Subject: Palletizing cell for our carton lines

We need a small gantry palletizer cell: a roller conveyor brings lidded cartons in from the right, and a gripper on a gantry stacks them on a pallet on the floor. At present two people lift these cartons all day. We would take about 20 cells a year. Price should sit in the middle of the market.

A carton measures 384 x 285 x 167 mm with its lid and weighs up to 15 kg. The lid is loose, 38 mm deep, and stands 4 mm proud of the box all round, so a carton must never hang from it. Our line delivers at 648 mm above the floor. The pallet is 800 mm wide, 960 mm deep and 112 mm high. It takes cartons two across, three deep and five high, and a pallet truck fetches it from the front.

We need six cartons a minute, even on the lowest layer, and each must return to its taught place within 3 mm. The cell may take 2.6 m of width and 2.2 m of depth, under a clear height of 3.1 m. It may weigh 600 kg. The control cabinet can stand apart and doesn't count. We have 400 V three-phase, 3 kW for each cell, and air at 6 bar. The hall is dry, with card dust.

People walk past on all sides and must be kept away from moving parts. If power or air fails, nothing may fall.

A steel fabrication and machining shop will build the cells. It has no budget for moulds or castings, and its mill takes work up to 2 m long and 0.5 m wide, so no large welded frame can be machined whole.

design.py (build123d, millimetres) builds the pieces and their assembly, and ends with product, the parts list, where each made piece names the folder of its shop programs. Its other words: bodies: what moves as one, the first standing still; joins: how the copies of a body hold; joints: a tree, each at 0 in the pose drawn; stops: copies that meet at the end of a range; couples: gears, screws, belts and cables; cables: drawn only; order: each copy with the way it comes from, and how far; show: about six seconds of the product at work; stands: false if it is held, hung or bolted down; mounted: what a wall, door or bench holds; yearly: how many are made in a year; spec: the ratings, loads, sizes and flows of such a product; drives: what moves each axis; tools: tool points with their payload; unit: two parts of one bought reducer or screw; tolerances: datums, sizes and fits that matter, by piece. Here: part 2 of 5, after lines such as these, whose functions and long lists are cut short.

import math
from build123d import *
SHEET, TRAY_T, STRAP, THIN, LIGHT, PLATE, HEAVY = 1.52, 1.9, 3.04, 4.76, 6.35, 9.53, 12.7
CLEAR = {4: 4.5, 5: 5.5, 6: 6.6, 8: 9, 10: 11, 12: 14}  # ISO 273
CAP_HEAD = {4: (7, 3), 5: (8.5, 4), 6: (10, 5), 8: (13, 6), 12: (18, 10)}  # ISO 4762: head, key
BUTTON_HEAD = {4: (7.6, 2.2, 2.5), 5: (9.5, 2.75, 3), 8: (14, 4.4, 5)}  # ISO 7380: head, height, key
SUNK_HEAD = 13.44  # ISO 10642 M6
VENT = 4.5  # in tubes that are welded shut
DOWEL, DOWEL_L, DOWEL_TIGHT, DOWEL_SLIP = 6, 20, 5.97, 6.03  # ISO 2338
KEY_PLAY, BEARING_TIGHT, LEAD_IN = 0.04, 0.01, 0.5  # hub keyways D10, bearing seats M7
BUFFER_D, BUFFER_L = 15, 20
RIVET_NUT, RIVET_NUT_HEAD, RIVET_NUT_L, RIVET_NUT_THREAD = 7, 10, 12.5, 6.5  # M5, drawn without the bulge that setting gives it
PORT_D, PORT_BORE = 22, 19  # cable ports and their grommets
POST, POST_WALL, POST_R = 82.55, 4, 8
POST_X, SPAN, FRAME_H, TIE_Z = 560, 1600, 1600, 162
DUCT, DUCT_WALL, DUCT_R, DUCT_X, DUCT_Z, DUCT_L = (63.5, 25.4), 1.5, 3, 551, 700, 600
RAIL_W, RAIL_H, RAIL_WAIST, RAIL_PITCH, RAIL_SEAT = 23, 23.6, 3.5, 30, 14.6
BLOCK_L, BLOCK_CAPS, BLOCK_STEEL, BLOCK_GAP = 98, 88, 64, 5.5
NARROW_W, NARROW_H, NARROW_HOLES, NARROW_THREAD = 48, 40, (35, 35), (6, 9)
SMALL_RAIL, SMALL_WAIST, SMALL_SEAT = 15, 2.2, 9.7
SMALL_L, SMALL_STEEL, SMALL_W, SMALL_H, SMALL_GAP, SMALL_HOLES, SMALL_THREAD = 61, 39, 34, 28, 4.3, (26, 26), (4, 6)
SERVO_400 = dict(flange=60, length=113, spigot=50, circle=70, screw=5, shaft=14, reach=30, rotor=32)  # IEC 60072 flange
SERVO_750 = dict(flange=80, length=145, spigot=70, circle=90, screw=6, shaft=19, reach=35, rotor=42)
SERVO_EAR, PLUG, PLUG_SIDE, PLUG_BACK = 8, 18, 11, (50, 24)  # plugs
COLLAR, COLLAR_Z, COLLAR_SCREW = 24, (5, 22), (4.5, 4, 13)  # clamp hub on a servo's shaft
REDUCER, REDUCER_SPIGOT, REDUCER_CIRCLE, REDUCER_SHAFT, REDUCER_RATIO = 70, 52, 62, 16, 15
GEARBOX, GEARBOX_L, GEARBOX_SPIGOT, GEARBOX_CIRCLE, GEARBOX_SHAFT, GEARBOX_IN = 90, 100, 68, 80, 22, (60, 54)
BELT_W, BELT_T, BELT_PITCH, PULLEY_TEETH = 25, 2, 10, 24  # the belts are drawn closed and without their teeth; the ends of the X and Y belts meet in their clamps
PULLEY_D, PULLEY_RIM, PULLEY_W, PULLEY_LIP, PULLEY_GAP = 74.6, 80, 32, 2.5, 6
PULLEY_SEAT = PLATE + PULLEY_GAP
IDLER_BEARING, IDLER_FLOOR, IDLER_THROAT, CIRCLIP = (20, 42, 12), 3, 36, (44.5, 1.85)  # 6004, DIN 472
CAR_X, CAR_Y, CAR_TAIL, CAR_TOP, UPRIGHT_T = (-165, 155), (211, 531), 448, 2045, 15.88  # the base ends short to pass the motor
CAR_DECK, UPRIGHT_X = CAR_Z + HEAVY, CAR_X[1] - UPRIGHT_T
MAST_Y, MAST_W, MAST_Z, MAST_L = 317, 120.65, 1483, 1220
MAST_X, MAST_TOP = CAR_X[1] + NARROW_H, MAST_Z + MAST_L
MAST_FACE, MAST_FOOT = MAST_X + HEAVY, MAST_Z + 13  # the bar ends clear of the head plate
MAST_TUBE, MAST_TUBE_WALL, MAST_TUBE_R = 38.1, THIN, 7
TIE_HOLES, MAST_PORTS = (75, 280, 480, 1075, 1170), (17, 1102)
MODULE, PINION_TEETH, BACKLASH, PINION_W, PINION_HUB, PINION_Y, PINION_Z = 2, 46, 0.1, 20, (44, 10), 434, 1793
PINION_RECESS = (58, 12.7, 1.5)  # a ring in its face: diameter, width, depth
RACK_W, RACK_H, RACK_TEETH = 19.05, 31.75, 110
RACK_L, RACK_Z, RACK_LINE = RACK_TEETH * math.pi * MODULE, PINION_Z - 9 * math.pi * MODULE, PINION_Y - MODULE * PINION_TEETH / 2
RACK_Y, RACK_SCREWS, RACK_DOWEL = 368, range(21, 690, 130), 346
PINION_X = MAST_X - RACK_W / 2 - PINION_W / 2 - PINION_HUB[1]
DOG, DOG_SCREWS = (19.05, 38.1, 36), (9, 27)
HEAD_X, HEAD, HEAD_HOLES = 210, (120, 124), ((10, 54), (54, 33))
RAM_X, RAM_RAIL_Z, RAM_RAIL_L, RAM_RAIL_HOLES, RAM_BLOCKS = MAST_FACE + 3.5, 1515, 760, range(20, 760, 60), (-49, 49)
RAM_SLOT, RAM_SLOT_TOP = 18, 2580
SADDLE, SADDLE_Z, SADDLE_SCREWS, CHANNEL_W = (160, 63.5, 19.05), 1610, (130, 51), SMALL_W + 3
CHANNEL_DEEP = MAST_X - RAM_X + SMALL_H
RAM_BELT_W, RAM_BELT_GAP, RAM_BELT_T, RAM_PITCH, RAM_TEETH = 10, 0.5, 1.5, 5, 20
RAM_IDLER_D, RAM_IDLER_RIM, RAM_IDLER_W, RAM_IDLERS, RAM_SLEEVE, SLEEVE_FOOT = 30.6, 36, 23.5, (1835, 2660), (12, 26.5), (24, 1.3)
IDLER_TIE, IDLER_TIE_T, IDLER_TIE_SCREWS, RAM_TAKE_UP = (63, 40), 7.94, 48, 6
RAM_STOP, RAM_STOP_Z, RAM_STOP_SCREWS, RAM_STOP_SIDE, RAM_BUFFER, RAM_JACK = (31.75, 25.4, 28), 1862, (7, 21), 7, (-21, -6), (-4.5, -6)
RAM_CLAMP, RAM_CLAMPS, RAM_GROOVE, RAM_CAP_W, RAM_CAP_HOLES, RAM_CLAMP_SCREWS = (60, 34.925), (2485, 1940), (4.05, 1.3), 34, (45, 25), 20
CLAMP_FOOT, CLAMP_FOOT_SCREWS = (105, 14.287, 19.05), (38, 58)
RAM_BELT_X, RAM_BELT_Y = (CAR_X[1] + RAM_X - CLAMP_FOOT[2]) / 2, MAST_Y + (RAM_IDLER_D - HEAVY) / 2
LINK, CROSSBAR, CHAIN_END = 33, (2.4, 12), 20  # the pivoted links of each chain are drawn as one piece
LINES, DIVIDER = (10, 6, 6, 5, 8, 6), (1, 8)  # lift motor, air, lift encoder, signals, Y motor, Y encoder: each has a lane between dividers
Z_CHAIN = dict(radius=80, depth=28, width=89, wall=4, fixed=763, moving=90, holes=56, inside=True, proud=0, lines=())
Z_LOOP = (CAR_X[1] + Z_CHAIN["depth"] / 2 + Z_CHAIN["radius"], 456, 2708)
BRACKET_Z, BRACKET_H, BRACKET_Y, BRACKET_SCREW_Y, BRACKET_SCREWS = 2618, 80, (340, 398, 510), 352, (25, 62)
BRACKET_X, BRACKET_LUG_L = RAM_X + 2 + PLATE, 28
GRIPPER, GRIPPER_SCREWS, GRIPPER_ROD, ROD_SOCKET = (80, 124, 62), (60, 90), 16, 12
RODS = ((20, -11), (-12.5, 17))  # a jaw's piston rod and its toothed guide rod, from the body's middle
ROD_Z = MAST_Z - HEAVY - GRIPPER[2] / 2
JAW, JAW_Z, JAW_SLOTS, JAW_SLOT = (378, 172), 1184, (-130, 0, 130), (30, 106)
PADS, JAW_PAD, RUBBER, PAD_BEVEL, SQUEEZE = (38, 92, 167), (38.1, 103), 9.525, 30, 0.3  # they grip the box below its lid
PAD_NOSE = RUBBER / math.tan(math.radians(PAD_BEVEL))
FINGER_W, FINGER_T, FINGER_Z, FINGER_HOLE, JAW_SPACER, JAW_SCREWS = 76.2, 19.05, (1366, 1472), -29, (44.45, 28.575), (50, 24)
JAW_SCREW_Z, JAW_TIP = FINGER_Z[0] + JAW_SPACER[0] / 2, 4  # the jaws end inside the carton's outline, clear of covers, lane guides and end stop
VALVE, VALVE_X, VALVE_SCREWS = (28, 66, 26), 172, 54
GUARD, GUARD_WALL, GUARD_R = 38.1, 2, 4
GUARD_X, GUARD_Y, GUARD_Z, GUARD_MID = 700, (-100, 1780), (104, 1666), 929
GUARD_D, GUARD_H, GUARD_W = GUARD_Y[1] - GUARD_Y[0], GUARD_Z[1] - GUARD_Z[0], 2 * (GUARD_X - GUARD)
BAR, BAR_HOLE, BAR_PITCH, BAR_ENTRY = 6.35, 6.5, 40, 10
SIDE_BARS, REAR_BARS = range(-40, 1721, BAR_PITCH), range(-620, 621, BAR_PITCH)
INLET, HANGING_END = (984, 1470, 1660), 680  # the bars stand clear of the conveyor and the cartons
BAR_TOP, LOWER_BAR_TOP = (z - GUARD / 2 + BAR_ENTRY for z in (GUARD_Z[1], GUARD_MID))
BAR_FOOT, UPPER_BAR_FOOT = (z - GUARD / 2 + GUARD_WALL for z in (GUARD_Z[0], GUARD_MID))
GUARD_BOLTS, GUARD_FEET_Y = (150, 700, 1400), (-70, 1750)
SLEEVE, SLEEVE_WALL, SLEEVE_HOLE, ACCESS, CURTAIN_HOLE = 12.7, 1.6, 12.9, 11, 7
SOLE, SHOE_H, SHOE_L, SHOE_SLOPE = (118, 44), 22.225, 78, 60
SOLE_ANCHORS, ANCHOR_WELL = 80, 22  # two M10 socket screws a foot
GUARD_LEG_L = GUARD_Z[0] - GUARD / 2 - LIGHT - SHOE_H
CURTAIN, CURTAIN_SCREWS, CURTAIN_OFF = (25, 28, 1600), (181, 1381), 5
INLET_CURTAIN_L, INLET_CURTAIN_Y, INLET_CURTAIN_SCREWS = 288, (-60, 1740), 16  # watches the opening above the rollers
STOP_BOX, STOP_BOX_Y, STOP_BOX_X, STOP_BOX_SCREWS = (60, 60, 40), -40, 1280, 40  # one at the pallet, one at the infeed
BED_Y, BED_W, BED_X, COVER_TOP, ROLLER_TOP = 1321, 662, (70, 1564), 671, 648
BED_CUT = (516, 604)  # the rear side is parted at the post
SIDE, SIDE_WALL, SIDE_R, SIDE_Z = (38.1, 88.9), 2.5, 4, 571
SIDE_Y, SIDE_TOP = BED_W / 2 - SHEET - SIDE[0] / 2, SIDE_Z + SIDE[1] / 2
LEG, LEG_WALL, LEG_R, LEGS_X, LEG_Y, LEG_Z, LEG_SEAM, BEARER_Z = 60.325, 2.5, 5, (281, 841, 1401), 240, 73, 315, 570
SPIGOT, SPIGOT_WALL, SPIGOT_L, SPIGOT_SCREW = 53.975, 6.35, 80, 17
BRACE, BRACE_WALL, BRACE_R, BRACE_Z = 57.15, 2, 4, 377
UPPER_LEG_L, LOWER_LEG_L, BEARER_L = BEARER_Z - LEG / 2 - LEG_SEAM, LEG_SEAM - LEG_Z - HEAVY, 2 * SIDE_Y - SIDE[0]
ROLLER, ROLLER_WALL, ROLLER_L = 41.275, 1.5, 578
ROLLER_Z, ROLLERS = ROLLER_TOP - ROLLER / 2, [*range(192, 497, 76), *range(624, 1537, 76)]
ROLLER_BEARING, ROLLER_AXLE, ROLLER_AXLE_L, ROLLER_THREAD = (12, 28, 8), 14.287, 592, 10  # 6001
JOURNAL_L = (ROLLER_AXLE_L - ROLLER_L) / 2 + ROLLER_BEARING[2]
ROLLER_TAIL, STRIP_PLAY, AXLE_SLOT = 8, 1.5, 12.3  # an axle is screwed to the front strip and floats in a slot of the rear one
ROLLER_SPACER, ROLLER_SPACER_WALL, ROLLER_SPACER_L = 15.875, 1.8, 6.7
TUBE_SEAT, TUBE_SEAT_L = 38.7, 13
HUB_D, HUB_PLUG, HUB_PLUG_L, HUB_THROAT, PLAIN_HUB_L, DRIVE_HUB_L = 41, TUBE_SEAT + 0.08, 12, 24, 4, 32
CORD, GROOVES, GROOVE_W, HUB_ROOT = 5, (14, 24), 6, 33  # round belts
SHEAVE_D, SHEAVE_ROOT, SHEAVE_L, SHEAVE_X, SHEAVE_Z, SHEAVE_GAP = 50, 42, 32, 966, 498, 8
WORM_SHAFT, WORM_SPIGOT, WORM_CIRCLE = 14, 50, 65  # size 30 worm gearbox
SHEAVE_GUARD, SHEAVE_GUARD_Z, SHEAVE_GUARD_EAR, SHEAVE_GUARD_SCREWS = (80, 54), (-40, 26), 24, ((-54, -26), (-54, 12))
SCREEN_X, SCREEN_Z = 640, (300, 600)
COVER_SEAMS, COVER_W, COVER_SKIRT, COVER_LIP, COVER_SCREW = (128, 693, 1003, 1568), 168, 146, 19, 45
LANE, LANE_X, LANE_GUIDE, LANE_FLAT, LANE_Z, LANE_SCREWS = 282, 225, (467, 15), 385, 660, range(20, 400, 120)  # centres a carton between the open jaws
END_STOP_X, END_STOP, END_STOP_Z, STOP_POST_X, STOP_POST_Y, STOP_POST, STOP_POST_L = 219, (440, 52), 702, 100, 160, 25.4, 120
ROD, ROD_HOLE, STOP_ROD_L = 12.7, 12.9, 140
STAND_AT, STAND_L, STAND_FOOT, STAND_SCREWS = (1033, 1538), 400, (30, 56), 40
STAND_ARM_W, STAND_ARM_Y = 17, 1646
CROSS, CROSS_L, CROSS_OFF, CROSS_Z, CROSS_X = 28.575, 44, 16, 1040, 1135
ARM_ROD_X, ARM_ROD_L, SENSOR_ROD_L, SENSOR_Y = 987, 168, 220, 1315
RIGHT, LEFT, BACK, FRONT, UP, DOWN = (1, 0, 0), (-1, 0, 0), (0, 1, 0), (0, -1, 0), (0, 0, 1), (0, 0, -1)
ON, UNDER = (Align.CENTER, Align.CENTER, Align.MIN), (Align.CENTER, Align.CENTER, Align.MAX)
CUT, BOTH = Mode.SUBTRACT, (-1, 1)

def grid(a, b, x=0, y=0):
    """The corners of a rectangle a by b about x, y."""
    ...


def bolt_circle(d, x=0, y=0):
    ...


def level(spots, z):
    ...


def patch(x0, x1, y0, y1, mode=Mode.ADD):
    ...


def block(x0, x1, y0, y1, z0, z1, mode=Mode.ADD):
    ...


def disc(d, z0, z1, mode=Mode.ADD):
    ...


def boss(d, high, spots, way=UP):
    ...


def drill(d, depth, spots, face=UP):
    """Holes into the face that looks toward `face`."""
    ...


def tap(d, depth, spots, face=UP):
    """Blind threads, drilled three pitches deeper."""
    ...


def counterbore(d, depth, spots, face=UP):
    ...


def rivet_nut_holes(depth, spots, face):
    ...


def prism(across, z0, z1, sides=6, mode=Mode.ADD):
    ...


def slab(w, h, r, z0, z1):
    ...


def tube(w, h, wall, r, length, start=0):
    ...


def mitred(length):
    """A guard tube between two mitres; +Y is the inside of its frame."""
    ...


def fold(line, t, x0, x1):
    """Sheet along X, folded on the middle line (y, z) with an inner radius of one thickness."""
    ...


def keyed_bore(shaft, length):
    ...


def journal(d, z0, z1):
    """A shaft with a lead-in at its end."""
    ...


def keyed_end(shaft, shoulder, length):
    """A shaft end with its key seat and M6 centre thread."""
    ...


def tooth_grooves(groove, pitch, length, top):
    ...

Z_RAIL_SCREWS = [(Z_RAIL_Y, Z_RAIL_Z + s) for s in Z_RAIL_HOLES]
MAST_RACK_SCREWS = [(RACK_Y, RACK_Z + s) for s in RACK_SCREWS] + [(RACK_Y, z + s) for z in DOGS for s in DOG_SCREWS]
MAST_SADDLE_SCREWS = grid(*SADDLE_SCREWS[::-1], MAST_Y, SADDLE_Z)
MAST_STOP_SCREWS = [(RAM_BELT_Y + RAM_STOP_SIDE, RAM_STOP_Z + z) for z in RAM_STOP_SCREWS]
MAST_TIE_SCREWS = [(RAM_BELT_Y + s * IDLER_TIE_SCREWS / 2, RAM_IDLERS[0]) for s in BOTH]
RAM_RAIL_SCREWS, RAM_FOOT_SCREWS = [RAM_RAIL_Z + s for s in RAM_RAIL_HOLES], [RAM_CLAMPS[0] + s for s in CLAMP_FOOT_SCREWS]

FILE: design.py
def make_mast_bar():
    def face(spots):
        return [(y - MAST_Y, z - MAST_FOOT, HEAVY) for y, z in spots]

    with BuildPart() as p:
        with BuildSketch():
            patch(-MAST_W / 2, MAST_W / 2, 0, MAST_TOP - MAST_FOOT)
            RectangleRounded(RAM_SLOT, 2 * (RAM_SLOT_TOP - MAST_FOOT), 4, mode=CUT)  # behind the tube
            RectangleRounded(CHANNEL_W, 2 * (SADDLE_Z + 5 - MAST_FOOT) + SADDLE[0], 4, mode=CUT)
            with Locations((RAM_BELT_Y - MAST_Y, RAM_IDLERS[0] - MAST_FOOT)):
                SlotCenterToCenter(RAM_TAKE_UP, 10, rotation=90, mode=CUT)  # room for the lower idler screw's tip
        extrude(amount=HEAVY)
        drill(6, HEAVY, face(Z_RAIL_SCREWS + MAST_SADDLE_SCREWS + MAST_TIE_SCREWS))
        drill(8, HEAVY, face([(RAM_BELT_Y, RAM_IDLERS[1])]))
        counterbore(6, HEAVY, face(MAST_RACK_SCREWS + MAST_STOP_SCREWS))
        drill(DOWEL_TIGHT, HEAVY, face([(RACK_Y, RACK_Z + RACK_DOWEL)]))
    return p.part


def make_mast_tube():
    half = MAST_TUBE / 2
    with BuildPart() as p:
        tube(MAST_TUBE, MAST_TUBE, MAST_TUBE_WALL, MAST_TUBE_R, MAST_L)
        drill(4, MAST_TUBE_WALL, [(-half, 0, z - MAST_Z) for z in RAM_RAIL_SCREWS], LEFT)
        drill(5, MAST_TUBE_WALL, [(-half, 0, z - MAST_Z) for z in RAM_FOOT_SCREWS], LEFT)
        drill(VENT, MAST_TUBE_WALL, [(0, -half, z) for z in TIE_HOLES], FRONT)
        drill(PORT_D, MAST_TUBE_WALL, [(-half, 0, MAST_PORTS[0])], LEFT)
        drill(PORT_D, MAST_TUBE_WALL, [(0, half, MAST_PORTS[1])], BACK)
    return p.part


RAM_BLOCK_SCREWS = [s for x in RAM_BLOCKS for s in grid(*SMALL_HOLES, x)]


def make_saddle():
    """Bridges the slot at the bar's foot and carries the ram's guide blocks."""
    with BuildPart() as p:
        Box(*SADDLE, align=ON)
        with Locations((0, 0, SADDLE[2])):
            Box(SADDLE[0], CHANNEL_W, CHANNEL_DEEP, align=UNDER, mode=CUT)
        drill(CLEAR[6], SADDLE[2], level(grid(*SADDLE_SCREWS), SADDLE[2]))
        drill(CLEAR[4], SADDLE[2], level(RAM_BLOCK_SCREWS, SADDLE[2]))
    return p.part


def make_idler_tie():
    with BuildPart() as p:
        with BuildSketch():
            RectangleRounded(*IDLER_TIE, 3)
            with GridLocations(IDLER_TIE_SCREWS, 0, 2, 1):
                SlotCenterToCenter(RAM_TAKE_UP, CLEAR[6], rotation=90, mode=CUT)
        extrude(amount=IDLER_TIE_T)
        disc(8, 0, IDLER_TIE_T, CUT)
    return p.part


def make_idler_spacer():
    with BuildPart() as p:
        disc(SLEEVE_FOOT[0], 0, IDLER_TIE_T)
        disc(CLEAR[8], 0, IDLER_TIE_T, CUT)
    return p.part


def make_ram_stop():
    """Ends the ram's stroke, jacks the lower idler down, and is what the Z home switch sees."""
    deep, wide, high = RAM_STOP
    with BuildPart() as p:
        block(-deep, 0, -wide / 2, wide / 2, 0, high)
        tap(6, 12, [(0, RAM_STOP_SIDE, z) for z in RAM_STOP_SCREWS], RIGHT)
        tap(4, 10, [(*RAM_BUFFER, high)])
        drill(5, high, [(*RAM_JACK, high)])
    return p.part


RAM_CLAMP_END = CAR_X[1] - RAM_BELT_X


def make_ram_belt_clamp():
    long, wide = RAM_CLAMP
    with BuildPart() as p:
        block(-long / 2, long / 2, RAM_CLAMP_END, RAM_CLAMP_END + wide, 0, HEAVY)
        tooth_grooves(RAM_GROOVE, RAM_PITCH, long, HEAVY)
        drill(4, HEAVY, level(grid(*RAM_CAP_HOLES), HEAVY))
        tap(5, 14, [(s * RAM_CLAMP_SCREWS / 2, RAM_CLAMP_END, HEAVY / 2) for s in BOTH], FRONT)
    return p.part


def make_ram_clamp_cap():
    with BuildPart() as p:
        slab(RAM_CLAMP[0], RAM_CAP_W, 2, 0, STRAP)
        drill(CLEAR[4], STRAP, level(grid(*RAM_CAP_HOLES), STRAP))
    return p.part


def make_clamp_foot():
    long, wide, high = CLAMP_FOOT
    with BuildPart() as p:
        block(-RAM_CLAMP[0] / 2, long - RAM_CLAMP[0] / 2, -wide / 2, wide / 2, 0, high)
        counterbore(5, high, [(s * RAM_CLAMP_SCREWS / 2, 0, high) for s in BOTH])
        drill(CLEAR[5], high, [(x, 0, high) for x in CLAMP_FOOT_SCREWS])
    return p.part


def make_rack():
    """Along Z, teeth toward +Y, pitch line at y = 0."""
    slope, gap = math.tan(math.radians(20)), (math.pi * MODULE / 2 + BACKLASH) / 2
    root, tip, step = -1.25 * MODULE, MODULE, math.pi * MODULE
    tooth = [(root, gap + root * slope), (tip, gap + tip * slope), (tip, step - gap - tip * slope), (root, step - gap - root * slope)]
    with BuildPart() as p:
        with BuildSketch(Plane.YZ):
            Polygon((tip - RACK_H, 0), (root, 0), *[(y, z + k * step) for k in range(RACK_TEETH) for y, z in tooth], (root, RACK_L), (tip - RACK_H, RACK_L), align=None)
        extrude(amount=RACK_W / 2, both=True)
        drill(6, RACK_W, [(RACK_W / 2, RACK_Y - RACK_LINE, z) for z in RACK_SCREWS], RIGHT)
        drill(DOWEL_SLIP, RACK_W, [(RACK_W / 2, RACK_Y - RACK_LINE, RACK_DOWEL)], RIGHT)
    return p.part


def make_pinion():
    pitch = MODULE * PINION_TEETH / 2
    base, root, tip = pitch * math.cos(math.radians(20)), pitch - 1.25 * MODULE, pitch + MODULE

    def flank(r, side):
        involute = [math.tan(a) - a for a in (math.radians(20), math.acos(base / r))]
        turn = (math.pi * MODULE / 2 - BACKLASH) / (2 * pitch) + involute[0] - involute[1]
        return r * math.cos(turn), side * r * math.sin(turn)

    with BuildPart() as p:
        with BuildSketch(mode=Mode.PRIVATE) as tooth:
            with BuildLine():
                for side in BOTH:
                    ThreePointArc(flank(root, side), flank(pitch - MODULE / 4, side), flank(tip, side))
                ThreePointArc(flank(tip, -1), (tip, 0), flank(tip, 1))
                Polyline(flank(root, 1), (root - MODULE, 0), flank(root, -1))
            make_face()
        with BuildSketch(Plane.XY.offset(PINION_HUB[1])):
            Circle(root)
            with PolarLocations(0, PINION_TEETH):
                add(tooth.sketch)
        extrude(amount=PINION_W)
        ring, wide, deep = PINION_RECESS
        with BuildSketch(Plane.XY.offset(PINION_HUB[1] + PINION_W)):
            Circle((ring + wide) / 2)
            Circle((ring - wide) / 2, mode=CUT)
        extrude(amount=-deep, mode=CUT)
        disc(PINION_HUB[0], 0, PINION_HUB[1])
        keyed_bore(GEARBOX_SHAFT, PINION_HUB[1] + PINION_W)
        Cone(GEARBOX_SHAFT / 2 + LEAD_IN, GEARBOX_SHAFT / 2, LEAD_IN, align=ON, mode=CUT)
    return p.part


def make_stop_dog():
    with BuildPart() as p:
        Box(DOG[1], DOG[0], DOG[2], align=ON)
        tap(6, 12, [(DOG[1] / 2, 0, z) for z in DOG_SCREWS], RIGHT)
    return p.part


BRACKET_OUT = Z_LOOP[0] + Z_CHAIN["radius"] - Z_CHAIN["depth"] / 2 - BRACKET_X
BRACKET_LINE = [(BRACKET_Y[0], STRAP / 2), (BRACKET_Y[1], STRAP / 2), (BRACKET_Y[1], BRACKET_OUT - STRAP / 2), (BRACKET_Y[2], BRACKET_OUT - STRAP / 2)]
Z_CHAIN_TIP = Z_LOOP[2] - Z_CHAIN["moving"]


def make_chain_bracket():
    with BuildPart() as p:
        fold(BRACKET_LINE, STRAP, -BRACKET_H, 0)
        drill(CLEAR[6], STRAP, [(-z, BRACKET_SCREW_Y, STRAP) for z in BRACKET_SCREWS])
        drill(CLEAR[4], STRAP, [(BRACKET_Z - Z_CHAIN_TIP - CHAIN_END / 2, Z_LOOP[1] + s * Z_CHAIN["holes"] / 2, BRACKET_OUT) for s in BOTH])
    return p.part


def make_bracket_lug():
    with BuildPart() as p:
        with BuildSketch() as s:
            patch(0, BRACKET_LUG_L, 0, BRACKET_H)
            fillet(s.vertices().group_by(Axis.X)[-1], 4)
        extrude(amount=PLATE)
        drill(6, PLATE, [(BRACKET_SCREW_Y - MAST_Y - MAST_TUBE / 2, z, PLATE) for z in BRACKET_SCREWS])
    return p.part


def make_head_plate():
    with BuildPart() as p:
        slab(*HEAD, 6, 0, HEAVY)
        drill(CLEAR[6], HEAVY, level(grid(*GRIPPER_SCREWS), HEAVY))
        drill(VENT, HEAVY, [(x, s * y, HEAVY) for x, y in HEAD_HOLES for s in BOTH])
        drill(5, HEAVY, [(VALVE_X - HEAD_X, s * VALVE_SCREWS / 2, HEAVY) for s in BOTH])
    return p.part


def make_finger():
    """Both rods sit in sockets, diagonally apart, and so take the jaw's moment."""
    with BuildPart() as p:
        block(-FINGER_W / 2, FINGER_W / 2, FINGER_Z[0] - ROD_Z, FINGER_Z[1] - ROD_Z, 0, FINGER_T)
        drill(CLEAR[8], FINGER_T, level(RODS, 0), DOWN)
        drill(GRIPPER_ROD, ROD_SOCKET, level(RODS, 0), DOWN)
        drill(6, FINGER_T, level(grid(*JAW_SCREWS, 0, JAW_SCREW_Z - ROD_Z), FINGER_T))
        tap(5, 10, [(FINGER_HOLE, FINGER_Z[1] - ROD_Z, FINGER_T / 2)], BACK)
    return p.part


def make_jaw_spacer():
    with BuildPart() as p:
        Box(FINGER_W, *JAW_SPACER, align=ON)
        drill(CLEAR[6], JAW_SPACER[1], level(grid(*JAW_SCREWS), JAW_SPACER[1]))
    return p.part


def make_jaw():
    with BuildPart() as p:
        with BuildSketch() as s:
            patch(-JAW[0] / 2, JAW[0] / 2, JAW_TIP, JAW[1])
            patch(-FINGER_W / 2, FINGER_W / 2, JAW[1], FINGER_Z[0] + JAW_SPACER[0] - JAW_Z)
            with Locations(*[(x, 0) for x in JAW_SLOTS]):
                Rectangle(JAW_SLOT[0], 2 * JAW_SLOT[1], mode=CUT)
            fillet(s.vertices(), 4)
        extrude(amount=PLATE)
        drill(CLEAR[6], PLATE, level(grid(*JAW_SCREWS, 0, JAW_SCREW_Z - JAW_Z), PLATE))
    return p.part


def make_jaw_pad():
    """A strip whose bevelled tip slides past a lid."""
    wide, long = JAW_PAD
    with BuildPart() as p:
        with BuildSketch(Plane.YZ):
            Polygon((0, 0), (RUBBER, PAD_NOSE), (RUBBER, long), (0, long), align=None)
        extrude(amount=wide / 2, both=True)
    return p.part


# ================================================================ guard
MID_START = GUARD_Y[0] + GUARD / 2
UPPER_BARS = [y for y in SIDE_BARS if INLET[0] < y < INLET[1]]
HANGING_BARS = [y for y in SIDE_BARS if INLET[1] < y < INLET[2]]
RIGHT_BARS = [y for y in SIDE_BARS if not INLET[0] < y < INLET[2]]


def guard_rail(length, bars):
    with BuildPart() as p:
        mitred(length)
        drill(BAR_HOLE, GUARD_WALL, [(0, GUARD / 2, s) for s in bars], BACK)
    return p.part


def make_guard_side_rail():
    return guard_rail(GUARD_D, [y - GUARD_Y[0] for y in SIDE_BARS])


def make_inlet_bottom_rail():
    return guard_rail(GUARD_D, [y - GUARD_Y[0] for y in (*RIGHT_BARS, INLET[0])])


def make_guard_rear_rail():
    return guard_rail(GUARD_W, [x + GUARD_W / 2 for x in REAR_BARS])


def inside_screws(d, spots):
    """Holes for screws whose heads sit inside the tube, and openings for the driver in the wall opposite."""
    drill(d, GUARD_WALL, [(GUARD / 2, y, z) for y, z in spots], RIGHT)
    drill(ACCESS, GUARD_WALL, [(-GUARD / 2, y, z) for y, z in spots], LEFT)


def make_guard_front_upright():
    with BuildPart() as p:
        mitred(GUARD_H)
        inside_screws(CURTAIN_HOLE, [(-CURTAIN_OFF, z) for z in CURTAIN_SCREWS])
    return p.part


def make_guard_corner_upright():
    with BuildPart() as p:
        mitred(GUARD_H)
        drill(SLEEVE_HOLE, GUARD, [(GUARD / 2, 0, z) for z in GUARD_BOLTS], RIGHT)
    return p.part


def make_guard_rear_upright():
    with BuildPart() as p:
        mitred(GUARD_H)
        drill(SLEEVE_HOLE, GUARD, [(0, GUARD / 2, z) for z in GUARD_BOLTS], BACK)
    return p.part


def make_bolt_sleeve():
    """Keeps a corner bolt from crushing its tube."""
    with BuildPart() as p:
        disc(SLEEVE, 0, GUARD)
        disc(SLEEVE - 2 * SLEEVE_WALL, 0, GUARD, CUT)
    return p.part


def mid_rail(length, bars):
    tube(GUARD, GUARD, GUARD_WALL, GUARD_R, length)
    drill(BAR_HOLE, GUARD, [(0, GUARD / 2, s) for s in bars], BACK)


def make_left_mid_rail():
    with BuildPart() as p:
        mid_rail(GUARD_D - GUARD, [y - MID_START for y in SIDE_BARS])
        inside_screws(CLEAR[5], [(0, STOP_BOX_Y - MID_START + s * STOP_BOX_SCREWS / 2) for s in BOTH])
    return p.part


def make_right_mid_rail():
    with BuildPart() as p:
        mid_rail(GUARD_D - GUARD, [y - MID_START for y in RIGHT_BARS + HANGING_BARS])
        drill(BAR_HOLE, GUARD_WALL, [(0, GUARD / 2, y - MID_START) for y in UPPER_BARS], BACK)
        drill(BAR_HOLE, GUARD_WALL, [(0, -GUARD / 2, INLET[0] - MID_START)], FRONT)
        inside_screws(CLEAR[5], [(s * INLET_CURTAIN_SCREWS / 2, y - MID_START) for y in INLET_CURTAIN_Y for s in BOTH])
    return p.part


def make_rear_mid_rail():
    with BuildPart() as p:
        mid_rail(GUARD_W - GUARD, [x + (GUARD_W - GUARD) / 2 for x in REAR_BARS])
    return p.part


def rod(d, length):
    with BuildPart() as p:
        disc(d, 0, length)
    return p.part


def make_guard_bar():
    return rod(BAR, BAR_TOP - BAR_FOOT)


def make_upper_bar():
    return rod(BAR, BAR_TOP - UPPER_BAR_FOOT)


def make_hanging_bar():
    return rod(BAR, BAR_TOP - HANGING_END)


def make_lower_bar():
    return rod(BAR, LOWER_BAR_TOP - BAR_FOOT)


def make_guard_leg():
    with BuildPart() as p:
        tube(GUARD, GUARD, GUARD_WALL, GUARD_R, GUARD_LEG_L)
        drill(VENT, GUARD_WALL, [(0, GUARD / 2, GUARD_LEG_L / 2)], BACK)
    return p.part


def make_guard_shoe():
    run = SHOE_H * math.tan(math.radians(SHOE_SLOPE))
    with BuildPart() as p:
        with BuildSketch(Plane.XZ):
            Trapezoid(SHOE_L + run, SHOE_H, 90 - SHOE_SLOPE)
        extrude(amount=GUARD / 2, both=True)
        drill(ANCHOR_WELL, SHOE_H, [(s * SOLE_ANCHORS / 2, 0, -SHOE_H / 2) for s in BOTH], DOWN)
    return p.part


def make_guard_sole():
    with BuildPart() as p:
        slab(*SOLE, 3, 0, LIGHT)
        drill(CLEAR[10], LIGHT, [(s * SOLE_ANCHORS / 2, 0, LIGHT) for s in BOTH])
    return p.part


# ================================================================ conveyor
COVER_SCREWS = [x for a, b in zip(COVER_SEAMS, COVER_SEAMS[1:]) for x in (a + COVER_SCREW, b - COVER_SCREW)]
FRONT_RUN, INNER_RUN, OUTER_RUN = BED_X, (BED_X[0], BED_CUT[0]), (BED_CUT[1], BED_X[1])
BED_BUTTON_SCREWS = [STOP_BOX_X + s * STOP_BOX_SCREWS / 2 for s in BOTH]


def side_frame(run, side, inside=()):
    with BuildPart() as p:
        tube(*SIDE, SIDE_WALL, SIDE_R, run[1] - run[0])
        rivet_nut_holes(SIDE_WALL, [(side * SIDE[0] / 2, 0, x - run[0]) for x in COVER_SCREWS if run[0] < x < run[1]], (side, 0, 0))
        for x in inside:
            drill(CLEAR[5], SIDE_WALL, [(SIDE[0] / 2, 0, x - run[0])], RIGHT)
            drill(ACCESS, SIDE_WALL, [(-SIDE[0] / 2, 0, x - run[0])], LEFT)
    return p.part


def make_front_side_frame():
    return side_frame(FRONT_RUN, -1)


def make_inner_side_frame():
    return side_frame(INNER_RUN, 1)


def make_outer_side_frame():
    return side_frame(OUTER_RUN, 1, BED_BUTTON_SCREWS)


def axle_strip(run, slotted):
    spots = [(x - run[0], ROLLER_Z - SIDE_TOP) for x in ROLLERS if run[0] < x < run[1]]
    with BuildPart() as p:
        with BuildSketch() as s:
            patch(spots[0][0] - 18, spots[-1][0] + 18, 0, ROLLER_Z - SIDE_TOP + 20)
            fillet(s.vertices().group_by(Axis.Y)[-1], 10 if slotted else 16)
            with Locations(*spots):
                if slotted:
                    with Locations((0, ROLLER / 2 - ROLLER_BEARING[0] / 2)):
                        SlotOverall(ROLLER, AXLE_SLOT, rotation=90, mode=CUT)
                else:
                    Circle(CLEAR[6] / 2, mode=CUT)
        extrude(amount=THIN)
    return p.part


def make_front_axle_strip():
    return axle_strip(FRONT_RUN, False)


def make_inner_axle_strip():
    return axle_strip(INNER_RUN, True)


def make_outer_axle_strip():
    return axle_strip(OUTER_RUN, True)


def make_frame_end_plate():
    with BuildPart() as p:
        slab(*SIDE, SIDE_R, 0, THIN)
        drill(CLEAR[6], THIN, [(0, s * 25, THIN) for s in BOTH])  # for coupling the next conveyor
    return p.part


def vented_tube(size, wall, r, length):
    with BuildPart() as p:
        tube(size, size, wall, r, length)
        drill(VENT, wall, [(0, -size / 2, length / 2)], FRONT)
    return p.part


def make_bearer():
    return vented_tube(LEG, LEG_WALL, LEG_R, BEARER_L)


def make_long_brace():
    return vented_tube(BRACE, BRACE_WALL, BRACE_R, LEGS_X[1] - LEGS_X[0] - LEG)


def make_centre_brace():
    return vented_tube(BRACE, BRACE_WALL, BRACE_R, LEGS_X[1] - LEGS_X[0] - BRACE)


def make_cross_brace():
    return vented_tube(BRACE, BRACE_WALL, BRACE_R, 2 * LEG_Y - LEG)


def leg(length, screw):
    with BuildPart() as p:
        tube(LEG, LEG, LEG_WALL, LEG_R, length)
        drill(CLEAR[6], LEG_WALL, [(-LEG / 2, 0, screw)], LEFT)
    return p.part


def make_upper_leg():
    return leg(UPPER_LEG_L, SPIGOT_SCREW)


def make_lower_leg():
    return leg(LOWER_LEG_L, LOWER_LEG_L - SPIGOT_SCREW)


def make_leg_spigot():
    with BuildPart() as p:
        tube(SPIGOT, SPIGOT, SPIGOT_WALL, 2 * SPIGOT_WALL, SPIGOT_L, -SPIGOT_L / 2)
        drill(6, SPIGOT_WALL, [(-SPIGOT / 2, 0, s * SPIGOT_SCREW) for s in BOTH], LEFT)
    return p.part


def make_leg_plate():
    with BuildPart() as p:
        slab(LEG, LEG, LEG_R, 0, HEAVY)
        disc(16, 0, HEAVY, CUT)
    return p.part


ROLLER_TUBE_L = ROLLER_L - DRIVE_HUB_L - PLAIN_HUB_L


def make_roller_tube():
    with BuildPart() as p:
        disc(ROLLER, 0, ROLLER_TUBE_L)
        disc(ROLLER - 2 * ROLLER_WALL, 0, ROLLER_TUBE_L, CUT)
        disc(TUBE_SEAT, 0, TUBE_SEAT_L, CUT)
        disc(TUBE_SEAT, ROLLER_TUBE_L - TUBE_SEAT_L, ROLLER_TUBE_L, CUT)
    return p.part


def belt_grooves(root):
    with BuildSketch(Plane.XZ) as section:
        with Locations(*[(root / 2 + GROOVE_W, z) for z in GROOVES]):
            SlotOverall(2 * GROOVE_W, GROOVE_W)
    revolve(section.sketch, Axis.Z, mode=CUT)


def roller_hub(collar, grooved):
    with BuildPart() as p:
        disc(HUB_D, 0, collar)
        disc(HUB_PLUG, collar, collar + HUB_PLUG_L)
        chamfer(p.edges().group_by(Axis.Z)[-1], 1)
        disc(HUB_THROAT, 0, collar + HUB_PLUG_L, CUT)
        disc(ROLLER_BEARING[1] - BEARING_TIGHT, 0, ROLLER_BEARING[2], CUT)
        chamfer(p.edges().group_by(Axis.Z)[0].sort_by(SortBy.RADIUS)[0], 0.5)
        if grooved:
            belt_grooves(HUB_ROOT)
    return p.part


def make_drive_hub():
    return roller_hub(DRIVE_HUB_L, True)


def make_plain_hub():
    return roller_hub(PLAIN_HUB_L, False)


def make_roller_axle():
    half = ROLLER_AXLE_L / 2
    with BuildPart() as p:
        disc(ROLLER_BEARING[0], -half, 0)
        chamfer(p.edges().group_by(Axis.Z)[0], LEAD_IN)
        journal(ROLLER_BEARING[0] + BEARING_TIGHT, 0, half + ROLLER_TAIL)
        disc(ROLLER_AXLE, JOURNAL_L - half, half - JOURNAL_L)
        tap(6, ROLLER_THREAD, [(0, 0, -half)], DOWN)
    return p.part


def make_roller_spacer():
    with BuildPart() as p:
        disc(ROLLER_SPACER, 0, ROLLER_SPACER_L)
        disc(ROLLER_SPACER - 2 * ROLLER_SPACER_WALL, 0, ROLLER_SPACER_L, CUT)
    return p.part


def make_sheave():
    with BuildPart() as p:
        disc(SHEAVE_D, 0, SHEAVE_L)
        belt_grooves(SHEAVE_ROOT)
        keyed_bore(WORM_SHAFT, SHEAVE_L)
    return p.part

def make_gearmotor_plate():
    with BuildPart() as p:
        with BuildSketch() as s:
            patch(LEGS_X[1] + LEG / 2 - SHEAVE_X, 42, -40, 40)
            fillet(s.vertices().group_by(Axis.X)[-1], 10)
            Circle(WORM_SPIGOT / 2 + 0.25, mode=CUT)
        extrude(amount=LIGHT)
        drill(CLEAR[6], LIGHT, level(bolt_circle(WORM_CIRCLE), LIGHT))
        drill(5, LIGHT, level(SHEAVE_GUARD_SCREWS, LIGHT))
    return p.part


SHEAVE_GUARD_LINE = [(-SHEAVE_GUARD[0] / 2 - SHEAVE_GUARD_EAR, SHEET / 2), (-SHEAVE_GUARD[0] / 2, SHEET / 2),
                     *[(s * SHEAVE_GUARD[0] / 2, SHEAVE_GUARD[1]) for s in BOTH], (SHEAVE_GUARD[0] / 2, SHEET)]


def make_sheave_guard():
    with BuildPart() as p:
        fold(SHEAVE_GUARD_LINE, SHEET, -SHEAVE_GUARD_Z[1], -SHEAVE_GUARD_Z[0])
        drill(CLEAR[5], SHEET, [(-z, x, SHEET) for x, z in SHEAVE_GUARD_SCREWS])
    return p.part


def make_sheave_guard_floor():
    with BuildPart() as p:
        slab(SHEAVE_GUARD[0] + 2 * SHEET, SHEAVE_GUARD[1], 2, 0, SHEET)
    return p.part


def make_inlet_screen():
    with BuildPart() as p:
        with BuildSketch() as s:
            patch(BRACE / 2 - LEG_Y, BEARER_L / 2, *[z - BRACE_Z for z in SCREEN_Z])
            patch(-BRACE / 2 - 0.5, BRACE / 2 + 0.5, -BRACE_Z, BRACE / 2, CUT)
            fillet(s.vertices(), 3)
        extrude(amount=TRAY_T)
    return p.part


COVER_LINE = [(SHEET / 2, -COVER_SKIRT), (SHEET / 2, -SHEET / 2), (COVER_W - SHEET / 2, -SHEET / 2), (COVER_W - SHEET / 2, -COVER_LIP)]
COVER_X = [(a + b) / 2 for a, b in zip(COVER_SEAMS, COVER_SEAMS[1:])]
BED_BACK = BED_Y + BED_W / 2


def cover(k):
    half = (COVER_SEAMS[k + 1] - COVER_SEAMS[k]) / 2
    fold(COVER_LINE, SHEET, 0.5 - half, half - 0.5)
    drill(CLEAR[6], SHEET, [(s * (half - COVER_SCREW), 0, SIDE_Z - COVER_TOP) for s in BOTH], FRONT)


def lane_holes(side):
    drill(CLEAR[5], SHEET, [(side * (COVER_X[0] - LANE_X - s), COVER_W, LANE_Z - COVER_TOP) for s in LANE_SCREWS], BACK)


def make_long_cover():
    with BuildPart() as p:
        cover(0)
        lane_holes(-1)
    return p.part


def make_short_cover():
    with BuildPart() as p:
        cover(1)
    return p.part


def make_notched_cover():
    with BuildPart() as p:
        cover(0)
        lane_holes(1)
        block(COVER_X[0] - BED_CUT[0], COVER_X[0] - BED_CUT[1], 0, BED_BACK - SPAN + POST / 2 + 3, -COVER_SKIRT, 0, CUT)
    return p.part


def make_stand_cover():
    with BuildPart() as p:
        cover(2)
        drill(CLEAR[5], SHEET, [(COVER_X[2] - STAND_AT[0], BED_BACK - STAND_AT[1] + s * STAND_SCREWS / 2, 0) for s in BOTH])
        drill(CLEAR[6], SHEET, [(COVER_X[2] - x, 0, SIDE_Z - COVER_TOP) for x in BED_BUTTON_SCREWS], FRONT)
    return p.part


def make_lane_guide():
    (long, high), deep = LANE_GUIDE, (BED_W - LANE) / 2 - COVER_W
    with BuildPart() as p:
        with BuildSketch() as s:
            Polygon((0, 0), (long, 0), (LANE_FLAT, deep), (0, deep), align=None)
            fillet(s.vertices().group_by(Axis.Y)[-1], 4)
        extrude(amount=high)
        tap(5, 12, [(x, 0, high / 2) for x in LANE_SCREWS], FRONT)
    return p.part


def make_stand_arm():
    """Reaches from the side frame under the cover and carries the sensor stand."""
    heel, high = STAND_ARM_Y - STAND_AT[1], COVER_TOP - SHEET - SIDE_TOP
    with BuildPart() as p:
        with BuildSketch() as s:
            patch(heel - STAND_ARM_W, heel, 0, high)
            patch(-STAND_FOOT[1] / 2, heel, high - STAND_ARM_W, high)
            fillet(s.vertices().sort_by_distance((heel - STAND_ARM_W, high - STAND_ARM_W, 0))[0], 4)
        extrude(amount=HEAVY)
        tap(5, 10, [(k * STAND_SCREWS / 2, high, HEAVY / 2) for k in BOTH], BACK)
    return p.part


STOP_POST_Z = BEARER_Z + LEG / 2


def make_stop_post():
    high = END_STOP_Z - STOP_POST_Z
    with BuildPart() as p:
        Box(STOP_POST, STOP_POST, STOP_POST_L, align=ON)
        drill(ROD_HOLE, STOP_POST, [(STOP_POST / 2, 0, high)], RIGHT)
        disc(8, high, STOP_POST_L, CUT)
    return p.part


def make_stop_rod():
    with BuildPart() as p:
        disc(ROD, -STOP_ROD_L, 0)
        tap(6, 12, [(0, 0, 0)])
    return p.part


def make_end_stop():
    with BuildPart() as p:
        slab(*END_STOP, 5, 0, LIGHT)
        with Locations(*[(s * STOP_POST_Y, 0, LIGHT) for s in BOTH]):
            CounterSinkHole(CLEAR[6] / 2, SUNK_HEAD / 2, counter_sink_angle=90)
        disc(8, 0, LIGHT, CUT)
    return p.part


def make_stand_foot():
    with BuildPart() as p:
        slab(*STAND_FOOT, 8, 0, LIGHT)
        drill(CLEAR[5], LIGHT, [(0, s * STAND_SCREWS / 2, LIGHT) for s in BOTH])
    return p.part


def make_stand_rod():
    return rod(ROD, STAND_L)


def make_arm_rod():
    return rod(ROD, ARM_ROD_L)


def make_sensor_rod():
    return rod(ROD, SENSOR_ROD_L)


def make_cross_clamp():
    with BuildPart() as p:
        Box(CROSS, CROSS, CROSS_L)
        drill(ROD_HOLE, CROSS, [(CROSS / 2, 0, -CROSS_OFF / 2)], RIGHT)
        drill(ROD_HOLE, CROSS, [(0, CROSS / 2, CROSS_OFF / 2)], BACK)
        for s in BOTH:
            disc(6, s * CROSS_OFF / 2, s * CROSS_L / 2, CUT)
    return p.part


# ================================================================ standard parts
def make_screw(d, length):
    head, key = CAP_HEAD[d]
    with BuildPart() as p:
        disc(head, 0, d)
        chamfer(p.edges().group_by(Axis.Z)[-1], d / 10)
        disc(d, -length, 0)
        prism(key, 0.45 * d, d, mode=CUT)
    return p.part


def make_button_screw(d, length):
    head, high, key = BUTTON_HEAD[d]
    with BuildPart() as p:
        disc(head, 0, high)
        chamfer(p.edges().group_by(Axis.Z)[-1], 0.7 * high)
        disc(d, -length, 0)
        prism(key, 0.3 * high, high, mode=CUT)
    return p.part


def make_countersunk_screw():
    with BuildPart() as p:
        Cone(3, SUNK_HEAD / 2, SUNK_HEAD / 2 - 3, align=UNDER)
        disc(6, -16, 0)
        prism(4, -2.6, 0, mode=CUT)
    return p.part


def make_set_screw(d, length):
    with BuildPart() as p:
        disc(d, -length, 0)
        chamfer(p.edges().group_by(Axis.Z)[0], d / 10)
        prism(d / 2, -0.6 * d, 0, mode=CUT)
    return p.part


def make_nut(d, across, high):
    with BuildPart() as p:
        prism(across, 0, high)
        disc(d, 0, high, CUT)
    return p.part


def make_nylon_nut(d, across, high, overall):
    with BuildPart() as p:
        prism(across, 0, high)
        disc(0.8 * across, 0, overall)
        disc(d, 0, overall, CUT)
    return p.part


def make_washer(bore, outside, t):
    with BuildPart() as p:
        disc(outside, 0, t)
        disc(bore, 0, t, CUT)
    return p.part


def make_rivet_nut():
    with BuildPart() as p:
        disc(RIVET_NUT, -RIVET_NUT_L, 0)
        Cone(RIVET_NUT / 2, RIVET_NUT_HEAD / 2, (RIVET_NUT_HEAD - RIVET_NUT) / 2, align=UNDER)
        disc(5, -RIVET_NUT_L, 0, CUT)
        disc(CLEAR[5], RIVET_NUT_THREAD - RIVET_NUT_L, 0, CUT)
    return p.part


EARTH_FLANGE, EARTH_THREAD, LUG_T, LUG_L, LUG_BARREL = 3, 8, 1, 22, 6


def make_earth_stud():
    with BuildPart() as p:
        disc(12, 0, EARTH_FLANGE)
        journal(6, 0, EARTH_FLANGE + EARTH_THREAD)
    return p.part


def make_earth_lug():
    with BuildPart() as p:
        disc(12, 0, LUG_T)
        block(0, LUG_L - 4, -2, 2, 0, LUG_T)
        boss(LUG_BARREL, 12, [(LUG_L, 0, LUG_T)], LEFT)
        disc(6.4, 0, LUG_T, CUT)
    return p.part


def make_grommet():
    with BuildPart() as p:
        disc(PORT_D + 3, 0, 1.5)
        disc(PORT_D, -5, 0)
        disc(PORT_BORE, -5, 1.5, CUT)
    return p.part


def make_duct_grommet():
    with BuildPart() as p:
        slab(*DUCT, DUCT_R, 0, 3)
        slab(*[side - 2 * DUCT_WALL for side in DUCT], DUCT_R - DUCT_WALL, -10, 0)
        Box(*[side - 2 * DUCT_WALL - 2.4 for side in DUCT], 20, mode=CUT)
    return p.part


def make_dowel():
    with BuildPart() as p:
        disc(DOWEL, 0, DOWEL_L)
        chamfer(p.edges().filter_by(GeomType.CIRCLE), 0.6)
    return p.part


def make_key(w):
    with BuildPart() as p:
        with BuildSketch(Plane.YZ):
            SlotOverall(25, w, rotation=90)
        extrude(amount=w)
    return p.part


def make_ring(bearing, outer):
    bore, outside, width = bearing
    race = 0.32 * (outside - bore)
    with BuildPart() as p:
        disc(outside if outer else bore + race, 0, width)
        disc(outside - race if outer else bore, 0, width, CUT)
        if outer:
            disc(outside - race, 0.3, width - 0.3)
            disc(bore + race + 0.1, 0, width, CUT)
    return p.part


def make_circlip():
    with BuildPart() as p:
        disc(CIRCLIP[0], 0, 1.75)
        disc(37, 0, 1.75, CUT)
        block(0, CIRCLIP[0], -4, 4, 0, 1.75, CUT)
    return p.part


def make_buffer():
    with BuildPart() as p:
        disc(BUFFER_D, 0, BUFFER_L)
        disc(4, -8, 0)
    return p.part


def make_shock(shock):
    """From the face of its button; rod and barrel are drawn as one"""
    with BuildPart() as p:
        disc(shock["button"], shock["stroke"] - shock["out"], 0)
        disc(shock["thread"] // 3, -shock["out"], 0)
        disc(shock["thread"], -shock["out"] - shock["body"], -shock["out"])
        chamfer(p.edges().group_by(Axis.Z)[0], 1)
    return p.part


def rail_section(play, wide=RAIL_W, high=RAIL_H, waist=RAIL_WAIST):
    """A rail seen along its length, with the waist between its tracks."""
    side, neck = wide / 2, wide / 2 - waist
    half = [(side, 0), (side, 2 * waist), (neck, 3 * waist), (neck, 4 * waist), (side, 5 * waist), (side, high - 2), (side - 2, high + play)]
    with BuildSketch(Plane.YZ) as section:
        Polygon(*[(y + play, z) for y, z in half], *[(-y - play, z) for y, z in half[::-1]], align=None)
    return section.sketch


def make_rail(length, holes):
    with BuildPart() as p:
        extrude(rail_section(0), length)
        drill(7, RAIL_H, [(s, 0, RAIL_H) for s in holes])
        drill(11, RAIL_H - RAIL_SEAT, [(s, 0, RAIL_H) for s in holes])
    return p.part


def make_guide_block(w, h, holes, thread):
    with BuildPart() as p:
        block(-BLOCK_L / 2, BLOCK_L / 2, 2.5 - NARROW_W / 2, NARROW_W / 2 - 2.5, BLOCK_GAP, h - 3)  # wipers
        chamfer(p.edges().filter_by(Axis.X).group_by(Axis.Z)[-1], 4)
        block(-BLOCK_CAPS / 2, BLOCK_CAPS / 2, 1 - NARROW_W / 2, NARROW_W / 2 - 1, BLOCK_GAP, h - 1.5)  # end caps
        chamfer(p.edges().filter_by(Axis.X).group_by(Axis.Z)[-1], 3)
        block(-BLOCK_STEEL / 2, BLOCK_STEEL / 2, -NARROW_W / 2, NARROW_W / 2, BLOCK_GAP, h)
        block(-BLOCK_STEEL / 2, BLOCK_STEEL / 2, -w / 2, w / 2, h - 10, h)
        extrude(rail_section(0.04), BLOCK_L, both=True, mode=CUT)
        drill(*thread, level(grid(*holes), h))
        for s in BOTH:
            drill(5, 4, [(s * BLOCK_L / 2, 0, (RAIL_H + h - 3) / 2)], (s, 0, 0))  # grease port
    return p.part


def make_ram_rail():
    spots = [(s, 0, SMALL_RAIL) for s in RAM_RAIL_HOLES]
    with BuildPart() as p:
        extrude(rail_section(0, SMALL_RAIL, SMALL_RAIL, SMALL_WAIST), RAM_RAIL_L)
        drill(CLEAR[4], SMALL_RAIL, spots)
        drill(7.5, SMALL_RAIL - SMALL_SEAT, spots)
    return p.part


def make_ram_block():
    with BuildPart() as p:
        block(-SMALL_L / 2, SMALL_L / 2, 1 - SMALL_W / 2, SMALL_W / 2 - 1, SMALL_GAP, SMALL_H - 3)  # end caps and wipers
        block(-SMALL_STEEL / 2, SMALL_STEEL / 2, -SMALL_W / 2, SMALL_W / 2, SMALL_GAP, SMALL_H)
        extrude(rail_section(0.04, SMALL_RAIL, SMALL_RAIL, SMALL_WAIST), SMALL_L, both=True, mode=CUT)
        drill(*SMALL_THREAD, level(grid(*SMALL_HOLES), SMALL_H))
        for s in BOTH:
            drill(3.3, 4, [(s * SMALL_L / 2, 0, (SMALL_RAIL + SMALL_H - 3) / 2)], (s, 0, 0))  # grease port
    return p.part


RAM_IDLER_MIDDLE, RAM_RACE = MAST_X - IDLER_TIE_T - RAM_BELT_X, (16, 16)  # the idler's two bearings are drawn as one race


def make_ram_idler():
    half = RAM_IDLER_W / 2
    with BuildPart() as p:
        with BuildSketch():
            Circle(RAM_IDLER_D / 2)
            with PolarLocations(RAM_IDLER_D / 2, RAM_TEETH):
                Polygon((-1.2, -1.25), (0.5, -2), (0.5, 2), (-1.2, 1.25), align=None, mode=CUT)  # AT5
        extrude(amount=half, both=True)
        for s in BOTH:
            disc(RAM_IDLER_RIM, s * (half - 1), s * half)
        disc(RAM_SLEEVE[0] + 0.08, -half, half, CUT)
        disc(RAM_RACE[0] + 0.08, -RAM_RACE[1] / 2 - 0.05, RAM_RACE[1] / 2 + 0.05, CUT)
    return p.part


def make_ram_idler_sleeve():
    with BuildPart() as p:
        disc(RAM_SLEEVE[0], 0, RAM_SLEEVE[1])
        disc(SLEEVE_FOOT[0], 0, SLEEVE_FOOT[1])
        disc(RAM_RACE[0], RAM_IDLER_MIDDLE - RAM_RACE[1] / 2, RAM_IDLER_MIDDLE + RAM_RACE[1] / 2)
        disc(8.2, 0, RAM_SLEEVE[1], CUT)
    return p.part


def servo_plugs(servo):
    """The middles of the power plug and the encoder plug."""
    return [((servo["flange"] + PLUG) / 2, s * PLUG_SIDE, back - servo["length"]) for s, back in zip(BOTH, PLUG_BACK)]


def make_servo(servo):
    size, long = servo["flange"], servo["length"]
    with BuildPart() as p:
        slab(size, size, 5, -SERVO_EAR, 0)
        for z0, z1, less in ((14 - long, -SERVO_EAR, 2), (-18, -SERVO_EAR, 0), (38 - long, -20, 0), (14 - long, 36 - long, 0)):
            with BuildSketch(Plane.XY.offset(z0)):
                Rectangle(size - less, size - less)
                with Locations(*grid(size, size)):
                    RectangleRounded(0.37 * size, 0.37 * size, 5, mode=CUT)
            extrude(amount=z1 - z0)
        disc(size - 3, -long, 14 - long)  # encoder cap
        journal(servo["spigot"] - 0.03, 0, 3)
        with Locations(*servo_plugs(servo)):
            Box(PLUG, 14, PLUG)
        drill(CLEAR[servo["screw"]], SERVO_EAR, level(bolt_circle(servo["circle"]), 0))
        disc(servo["rotor"] + 1, -72, -18, CUT)
        disc(servo["shaft"] + 0.1, 8 - long, 3, CUT)
    return p.part


def make_servo_rotor(servo):
    with BuildPart() as p:
        journal(servo["shaft"], 9 - servo["length"], servo["reach"])
        disc(servo["rotor"], -71.9, -18.1)
    return p.part


def collar_screw(servo):
    return servo["shaft"] / 2 + COLLAR_SCREW[0], *COLLAR_SCREW[1:]


def make_reducer():
    x, _, z = collar_screw(SERVO_400)
    with BuildPart() as p:
        slab(REDUCER, REDUCER, 6, -44, 0)
        slab(REDUCER - 4, REDUCER - 4, 6, -48, -44)
        slab(REDUCER, REDUCER, 6, -58, -48)
        slab(SERVO_400["flange"] + 2, SERVO_400["flange"] + 2, 5, -REDUCER, -58)
        disc(REDUCER_SPIGOT - 0.03, 0, 5)
        chamfer(p.edges().group_by(Axis.Z)[-1], 0.5)
        for d, z0, z1 in ((22.1, -14, 5), (46, -36, -14), (22.1, -REDUCER, -36), (39, -REDUCER, -47), (SERVO_400["spigot"], -REDUCER, 4 - REDUCER)):
            disc(d, z0, z1, CUT)
        drill(8, REDUCER / 2, [(x, REDUCER / 2, z - REDUCER)], BACK)  # for the key
        drill(5, 13, level(bolt_circle(REDUCER_CIRCLE), 0))
        drill(5, 11, level(bolt_circle(SERVO_400["circle"]), -REDUCER), DOWN)
    return p.part


def make_reducer_output():
    with BuildPart() as p:
        disc(45, -34, -14.1)  # planet carrier
        disc(22, -15, PULLEY_SEAT)
        keyed_end(REDUCER_SHAFT, PULLEY_SEAT, PULLEY_W - 1)
        disc(10, -34, -24, CUT)
    return p.part


def make_input_hub(servo):
    """The clamp hub and first pinion of a reducer, from the motor's flange."""
    shaft, (x, y, z), (low, high) = servo["shaft"], collar_screw(servo), COLLAR_Z
    with BuildPart() as p:
        disc(shaft + COLLAR, low, high)
        disc(shaft + 8, high, servo["reach"] + 4)
        disc(9, high, 44)
        disc(shaft, low, servo["reach"] + 1, CUT)
        block(0, COLLAR, -0.5, 0.5, low, servo["reach"], CUT)
        drill(4, COLLAR, [(x, 0, z)], BACK)
        drill(CLEAR[4], y, [(x, y, z)], BACK)
        drill(8, COLLAR, [(x, y + COLLAR, z)], BACK)
    return p.part


GEARBOX_INLET = [(-GEARBOX_IN[0], y, z) for y, z in bolt_circle(SERVO_750["circle"], 0, -GEARBOX_IN[1])]


def make_gearbox():
    (out, deep), half, (x, _, z) = GEARBOX_IN, SERVO_750["flange"] / 2, collar_screw(SERVO_750)
    with BuildPart() as p:
        slab(GEARBOX, GEARBOX, 4, -GEARBOX_L, 0)
        block(-out, 0, -half, half, -deep - half, half - deep)
        disc(GEARBOX_SPIGOT - 0.03, 0, 8)
        chamfer(p.edges().group_by(Axis.Z)[-1], 0.5)
        disc(30.1, -92, 8, CUT)
        disc(72, -88, -78, CUT)
        drill(SERVO_750["spigot"], 4, [(-out, 0, -deep)], LEFT)
        drill(44, 23, [(-out, 0, -deep)], LEFT)
        drill(27.1, 40, [(-out, 0, -deep)], LEFT)
        drill(8, GEARBOX / 2, [(z - out, GEARBOX / 2, -deep - x)], BACK)  # for the key
        drill(12, out, [(-out, 0, -deep)], LEFT)
        drill(6, 12, level(bolt_circle(GEARBOX_CIRCLE), 0))
        drill(6, 15, GEARBOX_INLET, LEFT)
    return p.part


def make_gearbox_output():
    with BuildPart() as p:
        disc(30, -91, PINION_X - UPRIGHT_X)
        disc(70, -87.9, -78.1)  # crown wheel
        keyed_end(GEARBOX_SHAFT, PINION_X - UPRIGHT_X, PINION_HUB[1] + PINION_W - 1)
    return p.part


def make_pulley():
    with BuildPart() as p:
        with BuildSketch():
            Circle(PULLEY_D / 2)
            with PolarLocations(PULLEY_D / 2, PULLEY_TEETH):
                Polygon((-2.5, -2.5), (0.5, -3.9), (0.5, 3.9), (-2.5, 2.5), align=None, mode=CUT)  # AT10
        extrude(amount=PULLEY_W)
        disc(PULLEY_RIM, 0, PULLEY_LIP)
        disc(PULLEY_RIM, PULLEY_W - PULLEY_LIP, PULLEY_W)
        keyed_bore(REDUCER_SHAFT, PULLEY_W)
    return p.part


def make_belt(centres, wheel=PULLEY_D, wide=BELT_W, t=BELT_T):
    with BuildPart() as p:
        with BuildSketch():
            SlotCenterToCenter(centres, wheel + 2 * t)
            SlotCenterToCenter(centres, wheel, mode=CUT)
        extrude(amount=wide / 2, both=True)
    return p.part


def make_round_belt(centres, root=HUB_ROOT):
    """From a wheel of that root diameter at the origin to a roller along X."""
    a, b = (root + CORD) / 2, (HUB_ROOT + CORD) / 2
    lean = (a - b) / centres
    rise = math.sqrt(1 - lean**2)
    near, far = [(a * lean, s * a * rise) for s in BOTH], [(centres + b * lean, s * b * rise) for s in BOTH]
    with BuildPart() as p:
        with BuildLine() as path:
            first = Line(near[0], far[0])
            ThreePointArc(far[0], (centres + b, 0), far[1])
            Line(far[1], near[1])
            ThreePointArc(near[1], (-a, 0), near[0])
        with BuildSketch(Plane(first @ 0, x_dir=UP, z_dir=first % 0)):
            Circle(CORD / 2)
        sweep(path=path.wire())
    return p.part


WORM_SEAT, WORM_LEAD = LIGHT + SHEAVE_GAP, (150, 30, -116)


def make_gearmotor():
    with BuildPart() as p:
        block(-40, 55, -40, 57, -63, 0)
        fillet(p.edges().filter_by(Axis.Z), 8)
        boss(90, 12, [(55, 30, -31.5)], RIGHT)
        boss(110, 180, [(67, 30, -31.5)], RIGHT)
        with Locations(WORM_LEAD):
            Box(70, 70, 45, align=ON)  # terminal box
        journal(WORM_SPIGOT, 0, 3)
        disc(20.1, -58, 3, CUT)
        disc(52, -42, -21, CUT)
        drill(6, 12, level(bolt_circle(WORM_CIRCLE), 0))
    return p.part


def make_gearmotor_shaft():
    with BuildPart() as p:
        disc(20, -57, WORM_SEAT)
        disc(50, -41.9, -21.1)  # worm wheel
        keyed_end(WORM_SHAFT, WORM_SEAT, SHEAVE_L - 1)
    return p.part


def chain_ends(chain):
    """For the fixed and the moving end: x of the face that seats, y of its screws, and the way that the chain lies from that face."""
    r, half = chain["radius"], chain["depth"] / 2 + chain["proud"]
    way = 1 if chain["inside"] else -1
    return [(-r - half, CHAIN_END / 2 - chain["fixed"], 1), (r - way * half, CHAIN_END / 2 - chain["moving"], way)]


def lanes(chain):
    """Both sides of each line's lane, from the chain's middle."""
    lines, inner = chain["lines"], chain["width"] - 2 * chain["wall"]
    spare = (inner + DIVIDER[0] - sum(lines)) / max(1, len(lines))
    starts = [sum(lines[:k]) + k * spare - inner / 2 for k in range(len(lines) + 1)]
    return [(a, b - DIVIDER[0]) for a, b in zip(starts, starts[1:])]


def make_chain(chain):
    """The loop lies about the origin toward +Y, the fixed run at -X."""
    r, deep, half = chain["radius"], chain["depth"], chain["width"] / 2
    turns = round(math.pi * r / LINK)
    links = [Location((-r, -y), 180) for y in range(LINK // 2, chain["fixed"] - 60, LINK)]
    links += [Location((r, -y), 0) for y in range(LINK // 2, chain["moving"] - 60, LINK)]
    links += [Rot(0, 0, 180 * (k + 0.5) / turns) * Pos(r, 0) for k in range(turns)]
    with BuildPart() as p:
        with BuildSketch(Plane.XY.offset(-half), Plane.XY.offset(half - chain["wall"])):
            Circle(r + deep / 2)
            Circle(r - deep / 2, mode=CUT)
            patch(-2 * r, 2 * r, -2 * r, 0, CUT)
            patch(-r - deep / 2, deep / 2 - r, -chain["fixed"], 0)
            patch(r - deep / 2, r + deep / 2, -chain["moving"], 0)
            with Locations(*links):
                with Locations((0, 11)):
                    Circle(3.5, mode=CUT)  # pivots
                with Locations((-deep / 2, 11), (deep / 2, 11)):
                    Rectangle(11, 2, mode=CUT)  # gaps between links
        extrude(amount=chain["wall"])
        with BuildSketch():
            with Locations(*links):
                with Locations((1.6 - deep / 2, 0), (deep / 2 - 1.6, 0)):
                    Rectangle(*CROSSBAR)
            for x, y, way in chain_ends(chain):
                patch(x, x + 4 * way, y - CHAIN_END / 2, y + CHAIN_END / 2)
        extrude(amount=half - 2, both=True)
        for side, _ in lanes(chain)[1:]:
            with BuildSketch(Plane.XY.offset(-side)):
                with Locations(*links[::2]):
                    Rectangle(deep - 4, DIVIDER[1])
            extrude(amount=DIVIDER[0])
        for x, y, way in chain_ends(chain):
            drill(CLEAR[4], 4, [(x, y, s * chain["holes"] / 2) for s in BOTH], (-way, 0, 0))
    return p.part


PISTON, PISTON_Y = (32, 10), -30
